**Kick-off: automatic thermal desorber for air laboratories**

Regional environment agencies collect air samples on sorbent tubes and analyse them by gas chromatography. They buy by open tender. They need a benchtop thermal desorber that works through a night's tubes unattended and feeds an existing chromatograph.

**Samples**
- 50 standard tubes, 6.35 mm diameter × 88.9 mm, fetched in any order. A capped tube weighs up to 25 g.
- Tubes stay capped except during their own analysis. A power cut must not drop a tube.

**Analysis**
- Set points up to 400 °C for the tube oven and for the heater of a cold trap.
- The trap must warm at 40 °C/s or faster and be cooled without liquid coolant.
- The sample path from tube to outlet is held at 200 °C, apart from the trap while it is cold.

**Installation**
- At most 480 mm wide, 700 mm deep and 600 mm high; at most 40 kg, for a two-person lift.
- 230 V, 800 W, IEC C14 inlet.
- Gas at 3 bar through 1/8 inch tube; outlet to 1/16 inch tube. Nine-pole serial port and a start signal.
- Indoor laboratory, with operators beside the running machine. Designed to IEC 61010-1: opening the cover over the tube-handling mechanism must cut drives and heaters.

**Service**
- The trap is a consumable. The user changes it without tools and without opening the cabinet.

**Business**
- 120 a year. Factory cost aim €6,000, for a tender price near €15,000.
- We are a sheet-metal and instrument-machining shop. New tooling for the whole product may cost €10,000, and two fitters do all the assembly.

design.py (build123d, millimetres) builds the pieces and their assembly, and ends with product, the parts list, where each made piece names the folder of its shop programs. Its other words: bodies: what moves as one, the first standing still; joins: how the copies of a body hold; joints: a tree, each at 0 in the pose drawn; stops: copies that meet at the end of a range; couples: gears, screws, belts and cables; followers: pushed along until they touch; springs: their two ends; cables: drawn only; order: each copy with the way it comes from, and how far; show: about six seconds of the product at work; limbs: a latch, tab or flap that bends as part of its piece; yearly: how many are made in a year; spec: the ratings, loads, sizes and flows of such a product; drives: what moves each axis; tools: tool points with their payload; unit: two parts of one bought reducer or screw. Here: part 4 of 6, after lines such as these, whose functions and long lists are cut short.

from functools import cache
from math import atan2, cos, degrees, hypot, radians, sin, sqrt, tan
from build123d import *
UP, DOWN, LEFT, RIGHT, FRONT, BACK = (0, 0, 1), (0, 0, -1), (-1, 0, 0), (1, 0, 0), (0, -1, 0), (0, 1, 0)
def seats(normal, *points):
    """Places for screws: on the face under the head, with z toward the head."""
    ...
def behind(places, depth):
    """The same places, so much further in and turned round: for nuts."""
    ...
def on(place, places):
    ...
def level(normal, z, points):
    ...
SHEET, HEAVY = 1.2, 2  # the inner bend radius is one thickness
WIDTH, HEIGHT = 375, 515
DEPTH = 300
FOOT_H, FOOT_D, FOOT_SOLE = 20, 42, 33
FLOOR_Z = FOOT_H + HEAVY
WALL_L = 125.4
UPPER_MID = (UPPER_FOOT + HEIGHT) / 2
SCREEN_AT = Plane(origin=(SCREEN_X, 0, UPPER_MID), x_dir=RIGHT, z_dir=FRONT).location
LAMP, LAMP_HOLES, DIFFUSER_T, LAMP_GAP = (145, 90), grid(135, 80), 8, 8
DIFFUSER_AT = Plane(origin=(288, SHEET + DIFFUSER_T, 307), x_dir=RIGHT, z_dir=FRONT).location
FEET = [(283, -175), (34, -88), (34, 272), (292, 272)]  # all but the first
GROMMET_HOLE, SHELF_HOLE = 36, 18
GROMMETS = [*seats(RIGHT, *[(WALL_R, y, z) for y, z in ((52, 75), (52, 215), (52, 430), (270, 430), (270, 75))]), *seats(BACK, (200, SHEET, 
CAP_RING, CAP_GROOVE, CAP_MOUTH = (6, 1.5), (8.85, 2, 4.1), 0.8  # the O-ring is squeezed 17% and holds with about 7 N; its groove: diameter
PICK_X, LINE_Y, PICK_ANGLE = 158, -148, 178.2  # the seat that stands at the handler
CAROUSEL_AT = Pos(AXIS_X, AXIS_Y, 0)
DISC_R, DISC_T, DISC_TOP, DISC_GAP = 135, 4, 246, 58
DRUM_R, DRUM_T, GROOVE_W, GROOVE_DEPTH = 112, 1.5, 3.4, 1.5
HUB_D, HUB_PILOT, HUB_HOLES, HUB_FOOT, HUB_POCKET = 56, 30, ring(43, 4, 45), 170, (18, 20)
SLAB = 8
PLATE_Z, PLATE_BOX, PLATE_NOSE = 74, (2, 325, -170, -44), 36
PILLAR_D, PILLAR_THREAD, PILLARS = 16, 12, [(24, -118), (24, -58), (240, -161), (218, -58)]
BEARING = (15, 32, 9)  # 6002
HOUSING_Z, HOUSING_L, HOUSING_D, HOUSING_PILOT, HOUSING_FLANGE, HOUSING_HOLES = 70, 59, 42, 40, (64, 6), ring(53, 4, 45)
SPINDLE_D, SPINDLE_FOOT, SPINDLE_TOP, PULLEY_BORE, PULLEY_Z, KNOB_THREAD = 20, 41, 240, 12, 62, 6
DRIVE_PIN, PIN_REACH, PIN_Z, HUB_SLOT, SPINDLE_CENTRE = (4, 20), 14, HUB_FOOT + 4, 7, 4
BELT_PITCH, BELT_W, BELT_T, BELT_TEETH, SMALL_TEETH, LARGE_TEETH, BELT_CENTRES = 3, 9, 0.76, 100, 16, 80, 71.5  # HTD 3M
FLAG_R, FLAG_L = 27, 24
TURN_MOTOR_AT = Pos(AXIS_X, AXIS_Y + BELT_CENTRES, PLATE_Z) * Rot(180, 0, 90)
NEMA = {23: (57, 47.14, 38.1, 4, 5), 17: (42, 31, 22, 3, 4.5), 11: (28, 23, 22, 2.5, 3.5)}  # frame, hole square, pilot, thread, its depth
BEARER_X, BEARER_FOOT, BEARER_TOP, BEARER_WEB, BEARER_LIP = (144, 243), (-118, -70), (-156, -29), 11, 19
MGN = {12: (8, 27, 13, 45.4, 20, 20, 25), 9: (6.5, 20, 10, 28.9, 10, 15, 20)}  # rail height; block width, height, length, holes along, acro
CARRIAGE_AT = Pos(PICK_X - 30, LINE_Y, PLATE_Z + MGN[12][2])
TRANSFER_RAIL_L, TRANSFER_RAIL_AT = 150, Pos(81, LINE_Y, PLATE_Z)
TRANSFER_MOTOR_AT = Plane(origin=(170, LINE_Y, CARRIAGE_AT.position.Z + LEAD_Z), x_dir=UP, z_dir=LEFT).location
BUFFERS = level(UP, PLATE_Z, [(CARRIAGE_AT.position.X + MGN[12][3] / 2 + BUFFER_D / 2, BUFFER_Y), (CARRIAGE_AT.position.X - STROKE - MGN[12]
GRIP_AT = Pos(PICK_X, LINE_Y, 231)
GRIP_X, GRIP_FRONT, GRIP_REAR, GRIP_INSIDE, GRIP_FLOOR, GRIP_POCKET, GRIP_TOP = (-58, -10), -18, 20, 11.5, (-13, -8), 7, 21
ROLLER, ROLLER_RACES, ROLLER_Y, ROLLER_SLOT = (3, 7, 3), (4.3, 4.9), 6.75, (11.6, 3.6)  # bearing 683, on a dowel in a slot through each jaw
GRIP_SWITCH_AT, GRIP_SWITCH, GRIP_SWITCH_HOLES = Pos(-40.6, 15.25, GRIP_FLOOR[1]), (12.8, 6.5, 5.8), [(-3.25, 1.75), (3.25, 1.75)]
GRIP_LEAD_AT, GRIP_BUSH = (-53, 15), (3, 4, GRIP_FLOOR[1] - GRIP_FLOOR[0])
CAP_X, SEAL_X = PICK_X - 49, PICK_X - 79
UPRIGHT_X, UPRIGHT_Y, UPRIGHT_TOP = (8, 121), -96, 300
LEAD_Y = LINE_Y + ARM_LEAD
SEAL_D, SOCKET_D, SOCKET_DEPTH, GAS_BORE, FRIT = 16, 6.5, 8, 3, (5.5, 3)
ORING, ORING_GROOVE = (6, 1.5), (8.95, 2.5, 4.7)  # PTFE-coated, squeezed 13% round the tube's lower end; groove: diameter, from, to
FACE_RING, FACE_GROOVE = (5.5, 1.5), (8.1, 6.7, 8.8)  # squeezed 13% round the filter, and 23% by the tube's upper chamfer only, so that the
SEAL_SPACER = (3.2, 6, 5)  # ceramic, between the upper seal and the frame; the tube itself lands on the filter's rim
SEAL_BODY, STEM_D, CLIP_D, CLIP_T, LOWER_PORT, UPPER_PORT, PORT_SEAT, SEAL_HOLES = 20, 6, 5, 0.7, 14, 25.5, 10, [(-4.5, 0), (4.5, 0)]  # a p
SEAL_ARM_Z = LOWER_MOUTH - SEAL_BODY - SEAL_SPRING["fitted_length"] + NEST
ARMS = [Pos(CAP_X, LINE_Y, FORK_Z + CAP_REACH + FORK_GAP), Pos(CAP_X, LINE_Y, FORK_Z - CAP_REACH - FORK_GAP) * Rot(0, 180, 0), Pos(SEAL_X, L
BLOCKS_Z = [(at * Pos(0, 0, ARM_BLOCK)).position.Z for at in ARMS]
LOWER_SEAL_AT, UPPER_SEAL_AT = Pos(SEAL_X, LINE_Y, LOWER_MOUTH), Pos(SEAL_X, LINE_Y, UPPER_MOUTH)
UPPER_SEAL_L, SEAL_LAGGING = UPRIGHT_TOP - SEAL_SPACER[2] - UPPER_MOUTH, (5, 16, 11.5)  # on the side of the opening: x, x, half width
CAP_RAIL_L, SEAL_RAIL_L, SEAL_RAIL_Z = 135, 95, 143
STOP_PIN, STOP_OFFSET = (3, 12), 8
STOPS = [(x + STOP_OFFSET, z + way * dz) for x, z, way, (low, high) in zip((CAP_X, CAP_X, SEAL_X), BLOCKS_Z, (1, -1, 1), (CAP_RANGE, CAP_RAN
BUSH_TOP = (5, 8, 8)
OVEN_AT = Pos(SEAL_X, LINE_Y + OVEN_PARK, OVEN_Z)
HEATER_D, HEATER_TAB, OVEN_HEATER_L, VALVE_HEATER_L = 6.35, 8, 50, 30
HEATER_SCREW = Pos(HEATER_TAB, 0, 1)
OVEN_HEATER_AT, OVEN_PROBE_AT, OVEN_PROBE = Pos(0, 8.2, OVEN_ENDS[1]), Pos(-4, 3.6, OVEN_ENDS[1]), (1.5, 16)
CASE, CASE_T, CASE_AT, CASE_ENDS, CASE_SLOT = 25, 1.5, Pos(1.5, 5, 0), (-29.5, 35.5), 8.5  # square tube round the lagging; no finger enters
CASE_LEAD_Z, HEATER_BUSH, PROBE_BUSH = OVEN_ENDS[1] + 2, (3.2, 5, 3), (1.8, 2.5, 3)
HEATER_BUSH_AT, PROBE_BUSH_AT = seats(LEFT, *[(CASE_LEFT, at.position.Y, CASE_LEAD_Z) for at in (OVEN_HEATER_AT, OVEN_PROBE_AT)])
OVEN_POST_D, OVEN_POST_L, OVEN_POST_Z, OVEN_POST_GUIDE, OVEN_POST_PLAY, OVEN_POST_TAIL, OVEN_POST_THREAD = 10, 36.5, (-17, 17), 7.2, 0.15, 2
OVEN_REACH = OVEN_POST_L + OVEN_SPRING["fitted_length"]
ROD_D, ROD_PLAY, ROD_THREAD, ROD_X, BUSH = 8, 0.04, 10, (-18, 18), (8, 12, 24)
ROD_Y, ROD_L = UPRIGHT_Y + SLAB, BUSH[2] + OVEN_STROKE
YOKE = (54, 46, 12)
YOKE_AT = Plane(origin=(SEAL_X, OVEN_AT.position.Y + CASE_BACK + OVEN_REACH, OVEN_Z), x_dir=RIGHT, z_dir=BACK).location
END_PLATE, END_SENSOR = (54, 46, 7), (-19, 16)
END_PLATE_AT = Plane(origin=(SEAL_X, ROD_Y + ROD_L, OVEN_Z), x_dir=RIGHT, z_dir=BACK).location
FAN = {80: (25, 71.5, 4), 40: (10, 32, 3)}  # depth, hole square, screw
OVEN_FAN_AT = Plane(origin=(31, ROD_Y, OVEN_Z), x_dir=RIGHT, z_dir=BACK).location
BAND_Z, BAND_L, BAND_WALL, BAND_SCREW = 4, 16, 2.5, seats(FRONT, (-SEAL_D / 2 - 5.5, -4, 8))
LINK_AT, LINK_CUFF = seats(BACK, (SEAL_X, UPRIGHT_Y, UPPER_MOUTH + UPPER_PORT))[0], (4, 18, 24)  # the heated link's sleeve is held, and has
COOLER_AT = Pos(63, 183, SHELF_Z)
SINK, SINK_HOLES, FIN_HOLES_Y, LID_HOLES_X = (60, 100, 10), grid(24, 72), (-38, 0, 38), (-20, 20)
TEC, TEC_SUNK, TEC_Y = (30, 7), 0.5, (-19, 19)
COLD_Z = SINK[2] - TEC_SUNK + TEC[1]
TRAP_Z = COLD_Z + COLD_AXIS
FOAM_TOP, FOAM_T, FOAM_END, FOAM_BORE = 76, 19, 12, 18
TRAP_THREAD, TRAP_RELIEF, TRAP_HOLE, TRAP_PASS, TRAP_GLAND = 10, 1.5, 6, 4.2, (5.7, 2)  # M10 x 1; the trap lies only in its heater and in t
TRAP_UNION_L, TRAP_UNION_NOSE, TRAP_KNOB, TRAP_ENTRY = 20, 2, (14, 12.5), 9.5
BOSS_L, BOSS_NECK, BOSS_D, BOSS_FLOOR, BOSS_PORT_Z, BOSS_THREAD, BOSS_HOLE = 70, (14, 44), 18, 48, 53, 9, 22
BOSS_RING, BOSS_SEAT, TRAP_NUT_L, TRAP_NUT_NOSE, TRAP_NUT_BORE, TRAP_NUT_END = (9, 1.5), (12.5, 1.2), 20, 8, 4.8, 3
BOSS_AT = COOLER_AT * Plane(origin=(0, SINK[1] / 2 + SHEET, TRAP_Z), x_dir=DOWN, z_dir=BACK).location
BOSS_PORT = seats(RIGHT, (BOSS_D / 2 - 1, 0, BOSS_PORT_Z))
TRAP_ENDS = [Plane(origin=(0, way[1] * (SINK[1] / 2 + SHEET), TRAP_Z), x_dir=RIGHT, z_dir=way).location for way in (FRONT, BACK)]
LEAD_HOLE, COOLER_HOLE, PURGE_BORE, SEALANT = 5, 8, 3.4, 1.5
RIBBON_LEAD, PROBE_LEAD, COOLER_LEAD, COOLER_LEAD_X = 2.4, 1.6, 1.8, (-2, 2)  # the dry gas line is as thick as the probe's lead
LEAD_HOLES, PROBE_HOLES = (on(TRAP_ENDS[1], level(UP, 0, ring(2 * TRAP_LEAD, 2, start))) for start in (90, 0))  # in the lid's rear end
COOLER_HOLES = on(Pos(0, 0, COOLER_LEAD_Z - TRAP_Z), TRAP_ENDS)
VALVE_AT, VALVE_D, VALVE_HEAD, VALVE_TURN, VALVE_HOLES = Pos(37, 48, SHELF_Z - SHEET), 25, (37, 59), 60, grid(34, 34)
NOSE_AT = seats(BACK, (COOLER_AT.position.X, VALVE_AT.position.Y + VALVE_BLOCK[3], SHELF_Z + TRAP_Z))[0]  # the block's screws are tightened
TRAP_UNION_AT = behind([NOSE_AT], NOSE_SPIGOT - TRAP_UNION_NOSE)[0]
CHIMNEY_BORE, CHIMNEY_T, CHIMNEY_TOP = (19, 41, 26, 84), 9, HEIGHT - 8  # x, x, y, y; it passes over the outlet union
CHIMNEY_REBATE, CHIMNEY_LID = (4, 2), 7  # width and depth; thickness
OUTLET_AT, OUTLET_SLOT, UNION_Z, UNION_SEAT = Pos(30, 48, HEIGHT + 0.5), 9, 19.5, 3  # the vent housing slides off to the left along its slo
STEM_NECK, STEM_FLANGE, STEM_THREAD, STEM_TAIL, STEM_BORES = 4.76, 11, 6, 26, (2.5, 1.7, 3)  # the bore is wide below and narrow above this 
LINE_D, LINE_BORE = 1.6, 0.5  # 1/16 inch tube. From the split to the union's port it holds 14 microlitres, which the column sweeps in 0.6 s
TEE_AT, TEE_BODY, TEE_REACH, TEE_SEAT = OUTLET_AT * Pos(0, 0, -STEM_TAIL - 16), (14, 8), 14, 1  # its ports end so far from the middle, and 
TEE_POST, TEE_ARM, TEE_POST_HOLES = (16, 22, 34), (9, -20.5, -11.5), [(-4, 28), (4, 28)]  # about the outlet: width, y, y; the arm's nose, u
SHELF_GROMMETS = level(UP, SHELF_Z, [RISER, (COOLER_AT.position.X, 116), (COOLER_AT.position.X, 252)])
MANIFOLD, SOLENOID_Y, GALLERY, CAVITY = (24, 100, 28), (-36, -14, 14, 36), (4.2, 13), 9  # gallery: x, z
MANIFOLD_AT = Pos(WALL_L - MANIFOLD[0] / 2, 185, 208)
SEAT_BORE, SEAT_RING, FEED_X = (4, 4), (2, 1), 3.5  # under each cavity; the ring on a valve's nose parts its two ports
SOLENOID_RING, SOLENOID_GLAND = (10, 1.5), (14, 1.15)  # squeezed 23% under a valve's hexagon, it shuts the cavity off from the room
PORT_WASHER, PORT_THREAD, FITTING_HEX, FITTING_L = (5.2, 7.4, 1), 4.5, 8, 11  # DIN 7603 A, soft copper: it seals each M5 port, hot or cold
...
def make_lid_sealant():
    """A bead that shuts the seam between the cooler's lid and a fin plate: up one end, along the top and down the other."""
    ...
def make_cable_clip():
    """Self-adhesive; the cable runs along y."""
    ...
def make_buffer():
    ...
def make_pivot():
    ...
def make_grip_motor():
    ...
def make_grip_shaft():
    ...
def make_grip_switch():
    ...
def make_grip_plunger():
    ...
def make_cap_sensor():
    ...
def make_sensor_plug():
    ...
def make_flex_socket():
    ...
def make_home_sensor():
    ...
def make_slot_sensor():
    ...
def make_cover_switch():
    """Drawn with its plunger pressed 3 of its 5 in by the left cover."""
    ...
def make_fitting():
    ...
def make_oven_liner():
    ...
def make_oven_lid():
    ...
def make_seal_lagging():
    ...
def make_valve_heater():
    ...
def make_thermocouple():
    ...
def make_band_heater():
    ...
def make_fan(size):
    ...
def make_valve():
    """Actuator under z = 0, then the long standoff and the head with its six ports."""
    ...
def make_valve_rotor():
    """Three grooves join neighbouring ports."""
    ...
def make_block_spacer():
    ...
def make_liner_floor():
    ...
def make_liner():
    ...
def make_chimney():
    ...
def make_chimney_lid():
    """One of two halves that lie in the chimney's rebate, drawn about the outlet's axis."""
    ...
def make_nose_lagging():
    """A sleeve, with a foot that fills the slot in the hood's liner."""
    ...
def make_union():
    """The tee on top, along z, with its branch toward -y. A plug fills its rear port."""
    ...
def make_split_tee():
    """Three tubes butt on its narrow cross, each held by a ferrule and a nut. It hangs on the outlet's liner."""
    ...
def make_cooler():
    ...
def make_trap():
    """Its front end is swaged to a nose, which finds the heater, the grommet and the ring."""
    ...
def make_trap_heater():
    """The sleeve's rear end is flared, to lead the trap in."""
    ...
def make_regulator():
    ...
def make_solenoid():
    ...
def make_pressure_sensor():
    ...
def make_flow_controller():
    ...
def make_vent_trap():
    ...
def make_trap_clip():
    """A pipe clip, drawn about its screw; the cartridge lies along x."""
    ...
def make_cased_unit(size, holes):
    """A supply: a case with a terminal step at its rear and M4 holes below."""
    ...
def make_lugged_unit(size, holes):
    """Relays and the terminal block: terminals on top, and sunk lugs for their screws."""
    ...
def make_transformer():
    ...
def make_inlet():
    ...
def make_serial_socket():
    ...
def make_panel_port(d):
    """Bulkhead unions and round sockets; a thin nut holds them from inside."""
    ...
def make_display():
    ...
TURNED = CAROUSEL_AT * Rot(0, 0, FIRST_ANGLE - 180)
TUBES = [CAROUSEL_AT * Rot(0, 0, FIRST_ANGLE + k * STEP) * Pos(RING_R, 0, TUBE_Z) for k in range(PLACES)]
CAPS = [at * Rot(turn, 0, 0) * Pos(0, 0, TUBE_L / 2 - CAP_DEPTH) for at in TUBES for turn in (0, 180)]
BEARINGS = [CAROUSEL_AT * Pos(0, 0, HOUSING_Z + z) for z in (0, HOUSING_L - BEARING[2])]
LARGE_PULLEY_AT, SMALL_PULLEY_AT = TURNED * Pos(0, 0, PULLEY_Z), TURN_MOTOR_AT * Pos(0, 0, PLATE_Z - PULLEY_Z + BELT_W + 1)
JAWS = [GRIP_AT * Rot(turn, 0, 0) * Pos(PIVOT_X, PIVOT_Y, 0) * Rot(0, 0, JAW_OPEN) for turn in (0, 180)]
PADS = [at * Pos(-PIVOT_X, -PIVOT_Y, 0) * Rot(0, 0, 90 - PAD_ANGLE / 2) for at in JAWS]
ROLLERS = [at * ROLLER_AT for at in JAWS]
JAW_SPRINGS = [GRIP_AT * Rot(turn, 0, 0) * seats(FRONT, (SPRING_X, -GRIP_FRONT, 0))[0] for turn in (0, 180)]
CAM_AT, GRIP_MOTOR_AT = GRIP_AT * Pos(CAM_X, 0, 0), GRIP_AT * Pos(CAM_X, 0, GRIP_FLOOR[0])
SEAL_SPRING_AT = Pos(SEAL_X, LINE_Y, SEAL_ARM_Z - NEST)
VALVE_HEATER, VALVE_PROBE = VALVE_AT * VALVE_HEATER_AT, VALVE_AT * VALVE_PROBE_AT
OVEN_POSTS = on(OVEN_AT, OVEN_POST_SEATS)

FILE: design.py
OVEN_SPRINGS = [at * Pos(0, 0, OVEN_POST_L) for at in OVEN_POSTS]
GAS_SEATS = [*on(LOWER_SEAL_AT, LOWER_PORT_AT), *on(UPPER_SEAL_AT, UPPER_PORT_AT), *on(MANIFOLD_AT, MANIFOLD_OUTLETS + MANIFOLD_ENDS), TRAP_UNION_AT * Pos(0, 0, TRAP_UNION_L), *on(BOSS_AT, BOSS_PORT)]
PORT_WASHERS = GAS_SEATS + on(MANIFOLD_AT, PRESSURE_SEAT)
*GAS_FITTINGS, PRESSURE_AT = [at * Pos(0, 0, PORT_WASHER[2]) for at in PORT_WASHERS]
FITTINGS, RESTRICTOR_AT = GAS_FITTINGS[:3] + GAS_FITTINGS[4:], GAS_FITTINGS[3]
UNION_AT = OUTLET_AT * Pos(0, 0, UNION_Z) * Rot(90, 0, 0)
OUTLET_LINER_AT = TEE_AT * Pos(0, 0, TEE_SEAT)
OUTLET_LINER_L = UNION_AT.position.Z - UNION_SEAT - OUTLET_LINER_AT.position.Z
CHIMNEY_LIDS = [Pos(OUTLET_AT.position.X, OUTLET_AT.position.Y, CHIMNEY_TOP - CHIMNEY_REBATE[1] + CHIMNEY_LID / 2) * Rot(0, turn, 0) for turn in (0, 180)]
TRAP_AT, TRAP_HEATER_AT = behind([TRAP_UNION_AT], -TRAP_ENTRY)[0], COOLER_AT * seats(BACK, (0, 0, TRAP_Z))[0]
BAND_AT = UPPER_SEAL_AT * Pos(0, 0, BAND_Z)
CLIPS = [Plane(origin=at.position, x_dir=UP, z_dir=LEFT).location for at in CLIP_SCREWS]
EARTH_WASHERS = [EARTH_AT * Pos(0, 0, HEAVY), REAR_EARTH_AT * Pos(0, 0, SHEET)]
THIN, THICK = 2 * SHEET, SHEET + HEAVY  # sheet under a screw's head, as far as its nut

# Set screws, the jaws' pivots, the oven's posts, the fans' nuts and all screws on moving bodies are fitted with threadlocker; threads on heated pieces are fitted dry.
# No thread seals gas: each port has a washer, a ring or a ferrule.
HARDWARE = {  # standard parts and their places
    "Base nut": ("CLINCH M3", behind(REAR_TO_BASE + SIDE_FOOT[0] + SIDE_FOOT[1] + COVER_FOOT, THICK) + behind(SWITCH_SCREWS, LUG + HEAVY)),
    "Lug nut": ("CLINCH M4", behind(LUG_SCREWS, LUG + HEAVY)),
    "Foot nut": ("CLINCH M6", level(UP, FLOOR_Z, FEET)),
    "Wall nut": ("CLINCH M3", behind(WALL_FEET + CLIP_SCREWS, THICK) + behind(REAR_TO_WALL + BAFFLE_SCREWS, THIN)),
    "Bulkhead nut": ("CLINCH M3", behind(BULKHEAD_FEET, THICK) + behind(SIDE_FRONT[0] + UPPER_FRONT[0], THIN)),
    "Panel nut": ("CLINCH M3", behind(PANEL_FEET, THICK) + behind(SPLIT_SCREWS, 3 * SHEET) + behind(SIDE_FRONT[1] + UPPER_FRONT[1] + RECESS_SCREW, THIN)),
    "Shelf nut": ("CLINCH M3", behind(SHELF_FRONT + SHELF_SIDE + SHELF_REAR + HOOD_SCREWS, THIN)),
    "Rear nut": ("CLINCH M3", behind(INLET_SCREWS, THICK) + behind(sum([*SIDE_REAR, *UPPER_REAR, *UPPER_TOP], []), THIN)),
    "Bearer nut": ("CLINCH M3", behind(BEARER_SCREWS, SLAB + HEAVY) + behind(DECK_SCREWS, 2 * HEAVY)),
    "Standoff": (f"STANDOFF M3x{STANDOFF_L}", STANDOFFS),
    "Earth stud": ("STUD M4x12", [EARTH_AT, REAR_EARTH_AT]),
    "Earth nut": ("ISO4032 M4", [at * Pos(0, 0, 1) for at in EARTH_WASHERS]),
    "Foot screw": ("ISO4762 M6x16", FOOT_SCREWS),
    "Chassis screw": ("ISO7380 M3x6", WALL_FEET + BULKHEAD_FEET + PANEL_FEET + SPLIT_SCREWS),
    "Shelf screw": ("ISO7380 M3x6", SHELF_FRONT + SHELF_SIDE),
    "Rear screw": ("ISO7380 M3x6", REAR_TO_BASE + REAR_TO_WALL + SHELF_REAR),
    "Side screw": ("ISO7380 M3x6", sum([*SIDE_FRONT, *SIDE_REAR, *SIDE_FOOT], [])),
    "Housing screw": ("ISO7380 M3x6", sum([*UPPER_FRONT, *UPPER_REAR, *UPPER_TOP], [])),
    "Cover screw": ("ISO7380 M3x8", COVER_FOOT + COVER_HEAD),
    "Deck screw": ("ISO7380 M3x8", DECK_SCREWS),
    "Recess screw": ("ISO7380 M3x6", RECESS_SCREW),
    "Baffle screw": ("ISO7380 M3x6", BAFFLE_SCREWS),
    "Slot cover nut": ("CLINCH M3", behind(SLOT_COVER_SCREWS, THIN)),
    "Slot cover screw": ("ISO7380 M3x6", SLOT_COVER_SCREWS),
    "Bearer screw": ("ISO4762 M3x12", BEARER_SCREWS),
    "Pillar foot screw": ("ISO4762 M5x12", PILLAR_FEET),
    "Pillar head screw": ("ISO4762 M5x16", PILLAR_HEADS),
    "Bearing housing screw": ("ISO4762 M4x12", HOUSING_SCREWS),
    "Carousel motor screw": ("ISO4762 M4x12", on(TURN_MOTOR_AT, motor_screws(23, SLAB))),
    "Large pulley screw": ("ISO4026 M5x10", on(LARGE_PULLEY_AT, PULLEY_SCREW[LARGE_TEETH])),
    "Small pulley screw": ("ISO4026 M3x5", on(SMALL_PULLEY_AT, PULLEY_SCREW[SMALL_TEETH])),
    "Home flag": (f"ISO2338 3x{FLAG_L}", [LARGE_PULLEY_AT * Pos(0, FLAG_R, 4 - BELT_W - FLAG_L)]),
    "Drive pin": ("ISO2338 %gx%g" % DRIVE_PIN, on(TURNED, seats(RIGHT, (PIN_REACH - DRIVE_PIN[1], 0, PIN_Z)))),
    "Disc screw": ("ISO10642 M4x12", sum(DISC_SCREWS, [])),
    "Cap ring": ("ORING %gx%g" % CAP_RING, [at * Pos(0, 0, sum(CAP_GROOVE[1:]) / 2) for at in CAPS]),
    "Transfer rail screw": ("ISO4762 M3x10", TRANSFER_RAIL_SCREWS),
    "Carriage screw": ("ISO4762 M3x8", on(CARRIAGE_AT, CARRIAGE_SCREWS)),
    "Transfer nut screw": ("ISO4762 M3x12", on(CARRIAGE_AT, TRANSFER_NUT_SCREWS)),
    "Transfer motor screw": ("ISO4762 M3x12", on(TRANSFER_MOTOR_AT, motor_screws(17, SLAB))),
    "Bracket screw": ("ISO4762 M4x16", BRACKET_SCREWS),
    "Post foot screw": ("ISO4762 M4x16", on(CARRIAGE_AT, POST_FOOT_SCREWS)),
    "Post dowel": ("ISO2338 %gx%g" % STOP_PIN, on(CARRIAGE_AT, behind(POST_DOWELS, -STOP_PIN[1] / 2))),
    "Post head screw": ("ISO4762 M4x16", on(GRIP_AT, POST_HEAD_SCREWS)),
    "Gripper dowel": ("ISO2338 %gx%g" % STOP_PIN, on(GRIP_AT, behind(GRIP_DOWELS, -STOP_PIN[1] / 2))),
    "Roller pin": ("ISO2338 %gx%g" % STOP_PIN, [at * Pos(0, 0, -STOP_PIN[1] / 2) for at in ROLLERS]),
    "Grip motor screw": ("ISO4762 M2.5x6", on(GRIP_AT, GRIP_MOTOR_SCREWS)),
    "Cam screw": ("ISO4026 M2x2.5", on(CAM_AT, CAM_SCREWS)),
    "Grip switch screw": ("ISO4762 M2x10", on(GRIP_AT, GRIP_SWITCH_SCREWS)),
    "Face screw": ("ISO7380 M4x8", on(GRIP_AT, FACE_SCREWS)),
    "Sensor screw": ("ISO4762 M2x6", on(GRIP_AT, EYE_SCREWS)),
    "Socket screw": ("ISO4762 M2x10", on(GRIP_AT, SOCKET_SCREWS)),
    "Upright screw": ("ISO4762 M4x16", UPRIGHT_SCREWS),
    "Head screw": ("ISO4762 M4x16", HEAD_SCREWS),
    "Dowel": ("ISO2338 %gx%g" % STOP_PIN, on(Pos(0, 0, -STOP_PIN[1] / 2), UPRIGHT_DOWELS + HEAD_DOWELS)),
    "Stop pin": ("ISO2338 %gx%g" % STOP_PIN, [upright(x, z) * Pos(0, 0, -7) for x, z in STOPS]),
    "Lift rail screw": ("ISO4762 M3x10", LIFT_RAIL_SCREWS),
    "Lift motor screw": ("ISO4762 M2.5x10", LIFT_MOTOR_SCREWS),
    "Guard screw": ("ISO7380 M3x6", GUARD_SCREWS),
    "Arm screw": ("ISO4762 M3x8", [s for at in ARMS for s in on(at, ARM_SCREWS)]),
    "Arm nut screw": ("ISO4762 M2.5x10", [s for at in ARMS for s in on(at, ARM_NUT_SCREWS)]),
    "Fork screw": ("ISO4762 M3x12", [s for at in ARMS[:2] for s in on(at, FORK_SCREWS)]),
    "Seal ring": ("ORING %gx%g" % ORING, [LOWER_SEAL_AT * Pos(0, 0, -sum(ORING_GROOVE[1:]) / 2)]),
    "Face ring": ("ORING %gx%g" % FACE_RING, [UPPER_SEAL_AT * Pos(0, 0, FACE_GROOVE[2] - FACE_RING[1] / 2)]),
    "Seal clip": (f"DIN6799 {CLIP_D}", [Pos(SEAL_X, LINE_Y, SEAL_ARM_Z - SLAB - CLIP_T)]),
    "Upper seal screw": ("ISO4762 M3x18", UPPER_SEAL_SCREWS),
    "Band screw": ("ISO4762 M3x8", on(BAND_AT, BAND_SCREW)),
    "Sensor nut": ("ISO4035 M4x0.5", behind(SENSOR_SEATS[:3], SLAB) + behind(SENSOR_SEATS[3:], END_PLATE[2])),
    "Home target": ("ISO2338 %gx%g" % STOP_PIN, [YOKE_AT * Pos(*END_SENSOR, 0)]),
    "Rod front screw": ("ISO10642 M4x16", ROD_FRONT),
    "Rod rear screw": ("ISO4762 M4x12", on(END_PLATE_AT, ROD_REAR)),
    "Oven motor screw": ("ISO4762 M2.5x10", on(OVEN_MOTOR_AT, motor_screws(11, END_PLATE[2]))),
    "Oven nut screw": ("ISO4762 M2.5x16", on(YOKE_AT, OVEN_NUT_SCREWS)),
    "Oven stud": ("STUD M3x8", [at * Pos(0, 0, -CASE_T) for at in OVEN_POSTS]),
    "Oven clip": (f"DIN6799 {CLIP_D}", [Plane(origin=(at * Pos(0, 0, OVEN_REACH + YOKE[2])).position, x_dir=way, z_dir=BACK).location for at, way in zip(OVEN_POSTS, (LEFT, RIGHT))]),
    "Heater screw": ("ISO7380 M3x6", [VALVE_HEATER * HEATER_SCREW]),
    "Oven fan screw": ("ISO4762 M3x16", OVEN_FAN_SCREWS),
    "Valve screw": ("ISO7380 M3x6", VALVE_SCREWS),
    "Block stud": ("STUD M3x8", [at * Pos(0, 0, -SHEET) for at in BLOCK_FEET]),
    "Valve block screw": ("ISO4762 M3x30", on(VALVE_AT, BLOCK_SCREWS)),
    "Tee post screw": ("ISO4762 M3x30", on(OUTLET_AT, TEE_POST_SCREWS)),
    "Hood screw": ("ISO7380 M3x6", HOOD_SCREWS),
    "Sink screw": ("ISO4762 M4x6", on(COOLER_AT, SINK_SCREWS)),
    "Fin screw": ("ISO4762 M4x16", on(COOLER_AT, FIN_SCREWS)),
    "Strip screw": ("ISO4762 M3x20", on(COOLER_AT, STRIP_SCREWS)),
    "Lid screw": ("ISO7380 M3x6", on(COOLER_AT, LID_SCREWS)),
    "Trap ring": ("ORING 3x1.5", [at * Pos(0, 0, floor + TRAP_GLAND[1] / 2) for at, floor in ((TRAP_UNION_AT, TRAP_UNION_NOSE), (BOSS_AT, BOSS_FLOOR - TRAP_GLAND[1]))]),

    "Boss ring": ("ORING %gx%g" % BOSS_RING, [BOSS_AT * Pos(0, 0, BOSS_L - BOSS_SEAT[1] / 2)]),
    "Seat ring": ("ORING %gx%g" % SEAT_RING, [MANIFOLD_AT * at * Pos(0, 0, -CAVITY - SEAT_BORE[1] / 2) for at in SOLENOID_SEATS]),
    "Solenoid ring": ("ORING %gx%g" % SOLENOID_RING, [MANIFOLD_AT * at * Pos(0, 0, -SOLENOID_GLAND[1] / 2) for at in SOLENOID_SEATS]),
    "Tee nut": (f"ISO4035 M{STEM_THREAD}", on(OUTLET_AT, seats(DOWN, (0, 0, TEE_ARM[1])))),
    "Manifold screw": ("ISO4762 M4x8", on(MANIFOLD_AT, MANIFOLD_SCREWS)),
    "Clip screw": ("ISO7380 M3x6", CLIP_SCREWS),
    "Unit screw": ("ISO4762 M4x6", UNIT_SCREWS),
    "Lug screw": ("ISO4762 M4x8", LUG_SCREWS),
    "Switch screw": ("ISO7380 M3x8", SWITCH_SCREWS),
    "Transformer screw": ("ISO4762 M6x12", TOROID_SCREW),
    "Rear fan screw": ("ISO7380 M4x30", REAR_FAN_SCREWS),
    "Rear fan nut": ("ISO4032 M4", behind(REAR_FAN_SCREWS, SHEET + FAN[80][0])),
    "Rear unit screw": ("ISO7380 M3x6", INLET_SCREWS + SERIAL_SCREWS + REGULATOR_SCREWS),
    "Gas port nut": ("ISO4035 M10x1", behind(GAS_PORTS, SHEET)),
    "Socket nut": ("ISO4035 M12x1", behind([START_AT, LINE_AT], SHEET)),
    "Board screw": ("ISO7380 M3x6", BOARD_SCREWS),
    "Clamp screw": ("ISO7380 M3x6", [s for at in CLAMP_AT for s in on(at, CLAMP_SCREWS)]),
    "Lamp screw": ("ISO7380 M3x16", on(LAMP_AT, level(DOWN, 0, LAMP_HOLES))),
}


def hardware(name):
    kind, places = HARDWARE[name]
    return [at * standard(kind) for at in places]


if __name__ == "__main__":
    assembly = Compound(children=[
        Location() * make_base(),  # Base-1
        *[Pos(x, y, FOOT_H) * make_foot() for x, y in FEET],  # Foot
        Location() * make_central_wall(),  # Central wall-1
        Location() * make_bulkhead(),  # Bulkhead-1
        Location() * make_front_panel(),  # Front panel-1
        Location() * make_recess(),  # Recess-1
        Location() * make_shelf(),  # Shelf-1
        Location() * make_rear_panel(),  # Rear panel-1
        Location() * make_side_panel(),  # Side panel-1
        Location((WIDTH, DEPTH, 0), (0, 0, 180)) * make_side_panel(),  # Side panel-2
        Location() * make_vent_housing(),  # Vent housing-1
        Location() * make_slot_cover(),  # Slot cover-1
        Pos(WALL_L / 2, SHEET, UPPER_MID) * make_dust_filter(),  # Dust filter-1
        Location() * make_screen_housing(),  # Screen housing-1
        Location() * make_left_cover(),  # Left cover-1
        Location() * make_cover_wall(),  # Cover wall-1
        Location() * make_guard(),  # Guard-1
        Location() * make_pedestal(),  # Pedestal-1
        Location() * make_deck(),  # Deck-1
        *[Pos(x, 0, PLATE_Z) * make_deck_bearer() for x in BEARER_X],  # Deck bearer
        *[at * make_grommet(GROMMET_HOLE, GROMMET_HOLE - 5) for at in GROMMETS],  # Grommet
        *[at * make_grommet(SHELF_HOLE, SHELF_HOLE - 3) for at in SHELF_GROMMETS],  # Shelf grommet
        SERVICE_AT * make_grommet(BOSS_HOLE, BOSS_D + 0.2),  # Trap grommet-1
        *[at * make_cable_clip() for at in CABLE_CLIPS],  # Cable clip
        SCREEN_AT * make_bezel(),  # Bezel-1
        SCREEN_AT * make_display(),  # Display-1
        *[at * make_screen_clamp() for at in CLAMP_AT],  # Screen clamp
        DIFFUSER_AT * make_diffuser(),  # Diffuser-1
        *[at * sleeve(3.2, 6, LAMP_GAP) for at in on(LAMP_AT, level(UP, BOARD_T, LAMP_HOLES))],  # Lamp spacer
        LAMP_AT * make_lamp_board(),  # Lamp board-1
        OUTLET_AT * make_outlet_stem(),  # Outlet stem-1
        UNION_AT * make_union(),  # Outlet union-1
        OUTLET_LINER_AT * sleeve(LINE_BORE, LINE_D, OUTLET_LINER_L),  # Outlet liner-1
        TEE_AT * make_split_tee(),  # Split tee-1
        *[at * make_tube() for at in TUBES],  # Tube
        *[at * make_cap() for at in CAPS],  # Cap
        *[at * make_disc() for at in DISC_AT],  # Disc
        *[at * Pos(0, 0, DISC_T - GROOVE_DEPTH) * make_drum_ring() for at in DISC_AT],  # Drum ring
        TURNED * Pos(0, 0, HUB_FOOT) * make_hub(),  # Hub-1
        TURNED * Pos(0, 0, DISC_TOP) * make_centre_cap(),  # Centre cap-1
        TURNED * make_spindle(),  # Spindle-1
        CAROUSEL_AT * Pos(0, 0, HOUSING_Z) * make_bearing_housing(),  # Bearing housing-1
        *[at * sleeve(BEARING[0], 20.4, BEARING[2]) for at in BEARINGS],  # Inner ring
        *[at * sleeve(21, BEARING[1], BEARING[2]) for at in BEARINGS],  # Outer ring
        CAROUSEL_AT * Pos(0, 0, HOUSING_Z - 1.05) * make_circlip(),  # Circlip-1
        LARGE_PULLEY_AT * make_pulley(LARGE_TEETH),  # Large pulley-1
        SMALL_PULLEY_AT * make_pulley(SMALL_TEETH),  # Small pulley-1
        CAROUSEL_AT * Pos(0, 0, PULLEY_Z - 0.5) * make_belt(),  # Belt-1
        TURN_MOTOR_AT * make_stepper(23),  # Carousel motor-1
        TURN_MOTOR_AT * make_rotor(23, 24),  # Carousel rotor-1
        SLOT_SENSOR_AT * make_slot_sensor(),  # Slot sensor-1
        *[Pos(x, y, FLOOR_Z) * make_pillar() for x, y in PILLARS],  # Pillar
        Location() * make_mechanism_plate(),  # Mechanism plate-1
        TRANSFER_RAIL_AT * make_rail(12, TRANSFER_RAIL_L),  # Transfer rail-1
        CARRIAGE_AT * Pos(0, 0, -MGN[12][2]) * make_rail_block(12),  # Transfer block-1
        *[at * make_buffer() for at in BUFFERS],  # Buffer
        CARRIAGE_AT * make_carriage(),  # Carriage-1
        TRANSFER_MOTOR_AT * make_motor_bracket(),  # Motor bracket-1
        TRANSFER_MOTOR_AT * make_stepper(17),  # Transfer motor-1
        TRANSFER_MOTOR_AT * make_rotor(17, 146),  # Transfer spindle-1
        CARRIAGE_AT * TRANSFER_NUT_AT * make_lead_nut(8, True),  # Transfer nut-1
        POST_AT * make_post(),  # Post-1
        GRIP_AT * make_gripper_body(),  # Gripper body-1
        *[at * make_jaw() for at in JAWS],  # Jaw
        *[at * make_jaw_pad() for at in PADS],  # Jaw pad
        *[at * Pos(0, 0, -ROLLER[2] / 2) * sleeve(ROLLER[0], ROLLER_RACES[0], ROLLER[2]) for at in ROLLERS],  # Roller inner ring
        *[at * Pos(0, 0, -ROLLER[2] / 2) * sleeve(ROLLER_RACES[1], *ROLLER[1:]) for at in ROLLERS],  # Roller outer ring
        *[at * make_pivot() for at in on(GRIP_AT, PIVOTS)],  # Jaw pivot
        *[at * make_jaw_spring() for at in JAW_SPRINGS],  # Jaw spring
        CAM_AT * make_cam(),  # Cam-1
        GRIP_MOTOR_AT * make_grip_motor(),  # Grip motor-1
        GRIP_MOTOR_AT * make_grip_shaft(),  # Grip shaft-1
        GRIP_AT * GRIP_SWITCH_AT * make_grip_switch(),  # Grip switch-1
        GRIP_AT * GRIP_SWITCH_AT * make_grip_plunger(),  # Grip plunger-1
        GRIP_AT * Pos(*GRIP_LEAD_AT, GRIP_FLOOR[0]) * sleeve(*GRIP_BUSH),  # Gripper bush-1
        GRIP_AT * make_face_plate(),  # Face plate-1
        GRIP_AT * make_cap_sensor(),  # Cap sensor-1
        GRIP_AT * make_sensor_plug(),  # Sensor plug-1
        GRIP_AT * make_flex_socket(),  # Flex socket-1
        Location() * make_upright(),  # Upright-1
        Location() * make_head_plate(),  # Head plate-1
        Pos(CAP_X, LEAD_Y, UPRIGHT_TOP) * sleeve(BUSH_TOP[0] + 0.06, *BUSH_TOP[1:]),  # Head bush-1
        CAP_RAIL_AT * make_rail(9, CAP_RAIL_L),  # Cap rail-1
        *[upright(CAP_X, z) * make_rail_block(9) for z in BLOCKS_Z[:2]],  # Cap block
        SEAL_RAIL_AT * make_rail(9, SEAL_RAIL_L),  # Seal rail-1
        upright(SEAL_X, BLOCKS_Z[2]) * make_rail_block(9),  # Seal block-1
        *[at * make_slide_arm() for at in ARMS],  # Slide arm
        LIFT_MOTORS[0] * make_stepper(11),  # Cap motor-1
        LIFT_MOTORS[0] * make_rotor(11, 241),  # Cap spindle-1
        *[at * ARM_NUT_AT * make_lead_nut(5, False) for at in ARMS[:2]],  # Cap nut
        ARMS[0] * make_upper_fork(),  # Upper fork-1
        ARMS[1] * make_lower_fork(),  # Lower fork-1
        LIFT_MOTORS[1] * make_stepper(11),  # Seal motor-1
        LIFT_MOTORS[1] * make_rotor(11, 94),  # Seal spindle-1
        ARMS[2] * ARM_NUT_AT * make_lead_nut(5, False),  # Seal nut-1
        LOWER_SEAL_AT * make_lower_seal(),  # Lower seal-1
        SEAL_SPRING_AT * make_seal_spring(),  # Seal spring-1
        UPPER_SEAL_AT * make_upper_seal(),  # Upper seal-1
        *[at * sleeve(0, *FRIT) for at in (LOWER_SEAL_AT * Pos(0, 0, -SOCKET_DEPTH - FRIT[1]), UPPER_SEAL_AT * Pos(0, 0, SOCKET_DEPTH))],  # Filter
        *[at * sleeve(*SEAL_SPACER) for at in on(UPPER_SEAL_AT, level(UP, UPPER_SEAL_L, SEAL_HOLES))],  # Seal spacer
        UPPER_SEAL_AT * make_seal_lagging(),  # Seal lagging-1
        BAND_AT * make_band_heater(),  # Band heater-1
        LINK_AT * sleeve(*LINK_CUFF),  # Link heater-1
        *[at * sleeve(*PORT_WASHER) for at in PORT_WASHERS],  # Port washer
        *[at * make_fitting() for at in FITTINGS],  # Fitting
        RESTRICTOR_AT * make_fitting(),  # Restrictor-1
        OVEN_AT * make_oven(),  # Oven-1
        OVEN_AT * OVEN_HEATER_AT * Pos(0, 0, -OVEN_HEATER_L - 1) * sleeve(0, HEATER_D - 0.05, OVEN_HEATER_L + 5),  # Oven heater-1
        OVEN_AT * OVEN_PROBE_AT * Pos(0, 0, -OVEN_PROBE[1] - 0.5) * sleeve(0, OVEN_PROBE[0], OVEN_PROBE[1] + 4.5),  # Oven probe-1
        OVEN_AT * make_oven_liner(),  # Oven liner-1
        OVEN_AT * make_oven_lid(),  # Oven lid-1
        OVEN_AT * make_oven_case(),  # Oven case-1
        OVEN_AT * HEATER_BUSH_AT * Pos(0, 0, -CASE_T) * sleeve(*HEATER_BUSH),  # Oven bush-1
        OVEN_AT * PROBE_BUSH_AT * Pos(0, 0, -CASE_T) * sleeve(*PROBE_BUSH),  # Probe bush-1
        *[at * make_oven_post() for at in OVEN_POSTS],  # Oven post
        *[at * make_oven_spring() for at in OVEN_SPRINGS],  # Oven spring
        YOKE_AT * make_yoke(),  # Yoke-1
        *[YOKE_AT * Pos(x, 0, (YOKE[2] - BUSH[2]) / 2) * sleeve(*BUSH) for x in ROD_X],  # Yoke bush
        *[END_PLATE_AT * Pos(x, 0, -ROD_L) * make_guide_rod() for x in ROD_X],  # Guide rod
        END_PLATE_AT * make_end_plate(),  # End plate-1
        OVEN_MOTOR_AT * make_stepper(11),  # Oven motor-1
        OVEN_MOTOR_AT * make_rotor(11, 54),  # Oven spindle-1
        YOKE_AT * Pos(0, 0, YOKE[2]) * make_lead_nut(5, True),  # Oven nut-1
        OVEN_FAN_AT * make_fan(40),  # Oven fan-1
        *[at * make_home_sensor() for at in HOME_SENSORS],  # Home sensor
        VALVE_AT * make_valve(),  # Valve-1
        VALVE_AT * make_valve_rotor(),  # Valve rotor-1
        *[at * make_block_spacer() for at in BLOCK_FEET],  # Block spacer
        VALVE_AT * make_valve_block(),  # Valve block-1
        VALVE_HEATER * make_valve_heater(),  # Valve heater-1
        VALVE_PROBE * make_thermocouple(),  # Thermocouple-1
        OUTLET_AT * make_tee_post(),  # Tee post-1
        NOSE_AT * make_hot_nose(),  # Hot nose-1
        Location() * make_nose_lagging(),  # Nose lagging-1
        Location() * make_liner_floor(),  # Liner floor-1
        Location() * make_liner(),  # Liner-1
        Location() * make_hood(),  # Hood-1
        Location() * make_chimney(),  # Chimney-1
        *[at * make_chimney_lid() for at in CHIMNEY_LIDS],  # Chimney lid
        Location() * make_baffle(),  # Baffle-1
        COOLER_AT * make_sink_base(),  # Sink base-1
        *[COOLER_AT * Rot(0, 0, turn) * make_fin_plate() for turn in (0, 180)],  # Fin plate
        *[COOLER_AT * Pos(0, y, SINK[2] - TEC_SUNK) * make_cooler() for y in TEC_Y],  # Cooler
        COOLER_AT * Pos(0, 0, COLD_Z) * make_cold_block(),  # Cold block-1
        *[COOLER_AT * Rot(0, 0, turn) * make_clamp_strip() for turn in (0, 180)],  # Clamp strip
        *[COOLER_AT * Pos(0, k * FOAM_T, 0) * make_foam_slab() for k in range(-2, 2)],  # Foam slab
        *[COOLER_AT * Rot(0, 0, turn) * Pos(0, 2 * FOAM_T, 0) * make_foam_end() for turn in (180, 0)],  # Foam end
        COOLER_AT * make_cooler_lid(),  # Cooler lid-1
        *[COOLER_AT * Rot(0, 0, turn) * make_lid_sealant() for turn in (0, 180)],  # Lid sealant
        *[at * make_grommet(LEAD_HOLE, RIBBON_LEAD) for at in on(COOLER_AT, LEAD_HOLES)],  # Lead grommet
        *[at * make_grommet(LEAD_HOLE, PROBE_LEAD) for at in on(COOLER_AT, PROBE_HOLES)],  # Probe grommet
        *[at * make_grommet(COOLER_HOLE, COOLER_LEAD, COOLER_LEAD_X) for at in on(COOLER_AT, COOLER_HOLES)],  # Cooler grommet
        COOLER_AT * TRAP_ENDS[0] * make_grommet(TRAP_HOLE, PURGE_BORE),  # Purge grommet-1
        TRAP_AT * make_trap(),  # Trap-1
        TRAP_HEATER_AT * make_trap_heater(),  # Trap heater-1
        BOSS_AT * make_trap_boss(),  # Trap boss-1
        BOSS_AT * make_trap_nut(),  # Trap nut-1
        TRAP_UNION_AT * make_trap_union(),  # Trap union-1
        MANIFOLD_AT * make_manifold(),  # Manifold-1
        *[at * make_solenoid() for at in on(MANIFOLD_AT, SOLENOID_SEATS)],  # Solenoid valve
        PRESSURE_AT * make_pressure_sensor(),  # Pressure sensor-1
        *[at * make_flow_controller() for at in MFC_AT],  # Flow controller
        CARTRIDGE_AT * make_vent_trap(),  # Vent trap-1
        *[at * make_trap_clip() for at in CLIPS],  # Trap clip
        *[at * make_panel_port(10) for at in GAS_PORTS],  # Gas port
        START_AT * make_panel_port(12),  # Start socket-1
        LINE_AT * make_panel_port(12),  # Line socket-1
        REGULATOR_AT * make_regulator(),  # Split regulator-1
        SERIAL_AT * make_serial_socket(),  # Serial socket-1
        INLET_AT * make_inlet(),  # Mains inlet-1
        *[at * make_fan(80) for at in behind(REAR_FANS, SHEET)],  # Rear fan
        SUPPLY_24_AT * make_cased_unit(SUPPLY_24, tuple(SUPPLY_24_HOLES)),  # Main supply-1
        SUPPLY_12_AT * make_cased_unit(SUPPLY_12, tuple(SUPPLY_12_HOLES)),  # Cooler supply-1
        TERMINAL_AT * make_lugged_unit(TERMINAL, tuple(TERMINAL_HOLES)),  # Terminal block-1
        TOROID_AT * make_transformer(),  # Trap transformer-1
        RELAY_AT[0] * make_lugged_unit(RELAY, tuple(RELAY_HOLES)),  # Trap relay-1
        RELAY_AT[1] * make_lugged_unit(RELAY, tuple(RELAY_HOLES)),  # Cooler relay-1

        SAFETY_AT * make_lugged_unit(SAFETY, tuple(SAFETY_HOLES)),  # Safety relay-1
        *[at * sleeve(4.3, 8, 1) for at in EARTH_WASHERS],  # Lock washer
        SWITCH_AT * make_cover_switch(),  # Cover switch-1
        BOARD_AT["Main board"] * make_main_board(),  # Main board-1
        BOARD_AT["Driver board"] * make_driver_board(),  # Driver board-1
        BOARD_AT["Heater board"] * make_heater_board(),  # Heater board-1
        *hardware("Base nut"),  # Base nut
        *hardware("Lug nut"),  # Lug nut
        *hardware("Foot nut"),  # Foot nut
        *hardware("Wall nut"),  # Wall nut
        *hardware("Bulkhead nut"),  # Bulkhead nut
        *hardware("Panel nut"),  # Panel nut
        *hardware("Shelf nut"),  # Shelf nut
        *hardware("Rear nut"),  # Rear nut
        *hardware("Bearer nut"),  # Bearer nut
        *hardware("Standoff"),  # Standoff
        *hardware("Earth stud"),  # Earth stud
        *hardware("Earth nut"),  # Earth nut
        *hardware("Foot screw"),  # Foot screw
        *hardware("Chassis screw"),  # Chassis screw
        *hardware("Shelf screw"),  # Shelf screw
        *hardware("Rear screw"),  # Rear screw
        *hardware("Side screw"),  # Side screw
        *hardware("Housing screw"),  # Housing screw
        *hardware("Cover screw"),  # Cover screw
        *hardware("Deck screw"),  # Deck screw
        *hardware("Recess screw"),  # Recess screw
        *hardware("Baffle screw"),  # Baffle screw
        *hardware("Slot cover nut"),  # Slot cover nut
        *hardware("Slot cover screw"),  # Slot cover screw
        *hardware("Bearer screw"),  # Bearer screw
        *hardware("Pillar foot screw"),  # Pillar foot screw
        *hardware("Pillar head screw"),  # Pillar head screw
        *hardware("Bearing housing screw"),  # Bearing housing screw
        *hardware("Carousel motor screw"),  # Carousel motor screw
        *hardware("Large pulley screw"),  # Large pulley screw
        *hardware("Small pulley screw"),  # Small pulley screw
        *hardware("Home flag"),  # Home flag
        *hardware("Drive pin"),  # Drive pin
        *hardware("Disc screw"),  # Disc screw
        *hardware("Cap ring"),  # Cap ring
        *hardware("Transfer rail screw"),  # Transfer rail screw
        *hardware("Carriage screw"),  # Carriage screw
        *hardware("Transfer nut screw"),  # Transfer nut screw
        *hardware("Transfer motor screw"),  # Transfer motor screw
        *hardware("Bracket screw"),  # Bracket screw
        *hardware("Post foot screw"),  # Post foot screw
        *hardware("Post dowel"),  # Post dowel
        *hardware("Post head screw"),  # Post head screw
        *hardware("Gripper dowel"),  # Gripper dowel
        *hardware("Roller pin"),  # Roller pin
        *hardware("Grip motor screw"),  # Grip motor screw
        *hardware("Cam screw"),  # Cam screw
        *hardware("Grip switch screw"),  # Grip switch screw
        *hardware("Face screw"),  # Face screw
        *hardware("Sensor screw"),  # Sensor screw
        *hardware("Socket screw"),  # Socket screw
        *hardware("Upright screw"),  # Upright screw
        *hardware("Head screw"),  # Head screw
        *hardware("Dowel"),  # Dowel
        *hardware("Stop pin"),  # Stop pin
        *hardware("Lift rail screw"),  # Lift rail screw
        *hardware("Lift motor screw"),  # Lift motor screw
        *hardware("Guard screw"),  # Guard screw
        *hardware("Arm screw"),  # Arm screw
        *hardware("Arm nut screw"),  # Arm nut screw
        *hardware("Fork screw"),  # Fork screw
        *hardware("Seal ring"),  # Seal ring
        *hardware("Face ring"),  # Face ring
        *hardware("Seal clip"),  # Seal clip
        *hardware("Upper seal screw"),  # Upper seal screw
        *hardware("Band screw"),  # Band screw
        *hardware("Sensor nut"),  # Sensor nut
        *hardware("Home target"),  # Home target
        *hardware("Rod front screw"),  # Rod front screw
        *hardware("Rod rear screw"),  # Rod rear screw
        *hardware("Oven motor screw"),  # Oven motor screw
        *hardware("Oven nut screw"),  # Oven nut screw
        *hardware("Oven stud"),  # Oven stud
        *hardware("Oven clip"),  # Oven clip
        *hardware("Heater screw"),  # Heater screw
        *hardware("Oven fan screw"),  # Oven fan screw
        *hardware("Valve screw"),  # Valve screw
        *hardware("Block stud"),  # Block stud
        *hardware("Valve block screw"),  # Valve block screw
        *hardware("Tee post screw"),  # Tee post screw
        *hardware("Hood screw"),  # Hood screw
        *hardware("Sink screw"),  # Sink screw
        *hardware("Fin screw"),  # Fin screw
        *hardware("Strip screw"),  # Strip screw
        *hardware("Lid screw"),  # Lid screw
        *hardware("Trap ring"),  # Trap ring
        *hardware("Boss ring"),  # Boss ring
        *hardware("Seat ring"),  # Seat ring
        *hardware("Solenoid ring"),  # Solenoid ring
        *hardware("Tee nut"),  # Tee nut
        *hardware("Manifold screw"),  # Manifold screw
        *hardware("Clip screw"),  # Clip screw
        *hardware("Unit screw"),  # Unit screw
        *hardware("Lug screw"),  # Lug screw
        *hardware("Switch screw"),  # Switch screw
        *hardware("Transformer screw"),  # Transformer screw
        *hardware("Rear fan screw"),  # Rear fan screw
        *hardware("Rear fan nut"),  # Rear fan nut
        *hardware("Rear unit screw"),  # Rear unit screw
        *hardware("Gas port nut"),  # Gas port nut
        *hardware("Socket nut"),  # Socket nut
        *hardware("Board screw"),  # Board screw
        *hardware("Clamp screw"),  # Clamp screw
        *hardware("Lamp screw"),  # Lamp screw
    ])


# ======== The product

def made(name, material, finish, **more):
    return {name: {"folder": name.lower().replace(" ", "_"), "material": material, "finish": finish, **more}}


def bought(name, what, finish, grams=None, tapped=(), **more):
    return {name: {"bought": what, "finish": finish, **({"grams": grams} if grams else {}), **({"threads": list(tapped)} if tapped else {}), **more}}


def stepper(name, nema, what, grams):
    return bought(name, what, "black paint", grams, threads(motor_screws(nema, 0), *NEMA[nema][3:]))


def copies(name, count=None, first=1):
    return [f"{name}-{k}" for k in range(first, (count or len(HARDWARE[name][1])) + 1)]


def put(names, way=UP, travel=600, **more):
    return {"put": [names] if isinstance(names, str) else list(names), "from": list(way), "travel": travel, **more}


def bring(names, *moves):
    """A step with several straight moves, given from the place outward."""
    return {"put": [names] if isinstance(names, str) else list(names), "path": list(moves)}


def fit(name, first=1, last=None, travel=30, **more):
    """Steps that put standard parts in along their own axes."""
    ways = {}
    for copy, at in list(zip(copies(name), HARDWARE[name][1]))[first - 1:last]:
        ways.setdefault(tuple(round(v, 4) + 0.0 for v in Plane(at).z_dir), []).append(copy)
    return [put(names, way, travel, **more) for way, names in ways.items()]


def group(name, *steps):
    return {"group": name, "steps": [s for step in steps for s in (step if isinstance(step, list) else [step])]}


def first(*names):
    return {"put": list(names)}


def pressed(names, into):
    return [[name, into, "press"] for name in names]


def slide(name, body, at, axis, stroke, parent="frame", start=0, **more):
    return {"name": name, "type": "slide", "on": parent, "moves": body, "at": at.position, "axis": axis, "range": [start, stroke], **more}


def hinge(name, body, at, axis=UP, parent="frame", **more):
    return {"name": name, "type": "hinge", "on": parent, "moves": body, "at": at.position, "axis": axis, **more}


WHITE, ALU, STEEL, ANODISED = "#f1eff1 paint", "aluminium 6061-T6", "steel DC01", "aluminium"
TURN_UNIT = "NEMA 23 stepper motor 57 x 56, 1.2 N m, 24 V 2 A"
TRANSFER_UNIT = "NEMA 17 stepper with lead screw Tr8x4, 0.4 N m, 24 V 1.2 A"
CAP_UNIT = "NEMA 11 stepper with left and right lead screw Tr5x2, 0.1 N m, 24 V 0.7 A"
SEAL_UNIT = "NEMA 11 stepper with lead screw Tr5x2 x 94, 0.1 N m, 24 V 0.7 A"
OVEN_UNIT = "NEMA 11 stepper with lead screw Tr5x2 x 54, 0.1 N m, 24 V 0.7 A"
GRIP_UNIT = "20 mm stepper motor with planetary gear 189:1, 0.55 N m, 0.7 N m peak, 0.4 A"
VALVE_UNIT = "six-port rotary valve 1/16 inch, 350 C, with geared stepper actuator 24 V 1 A"

PIECES = {}
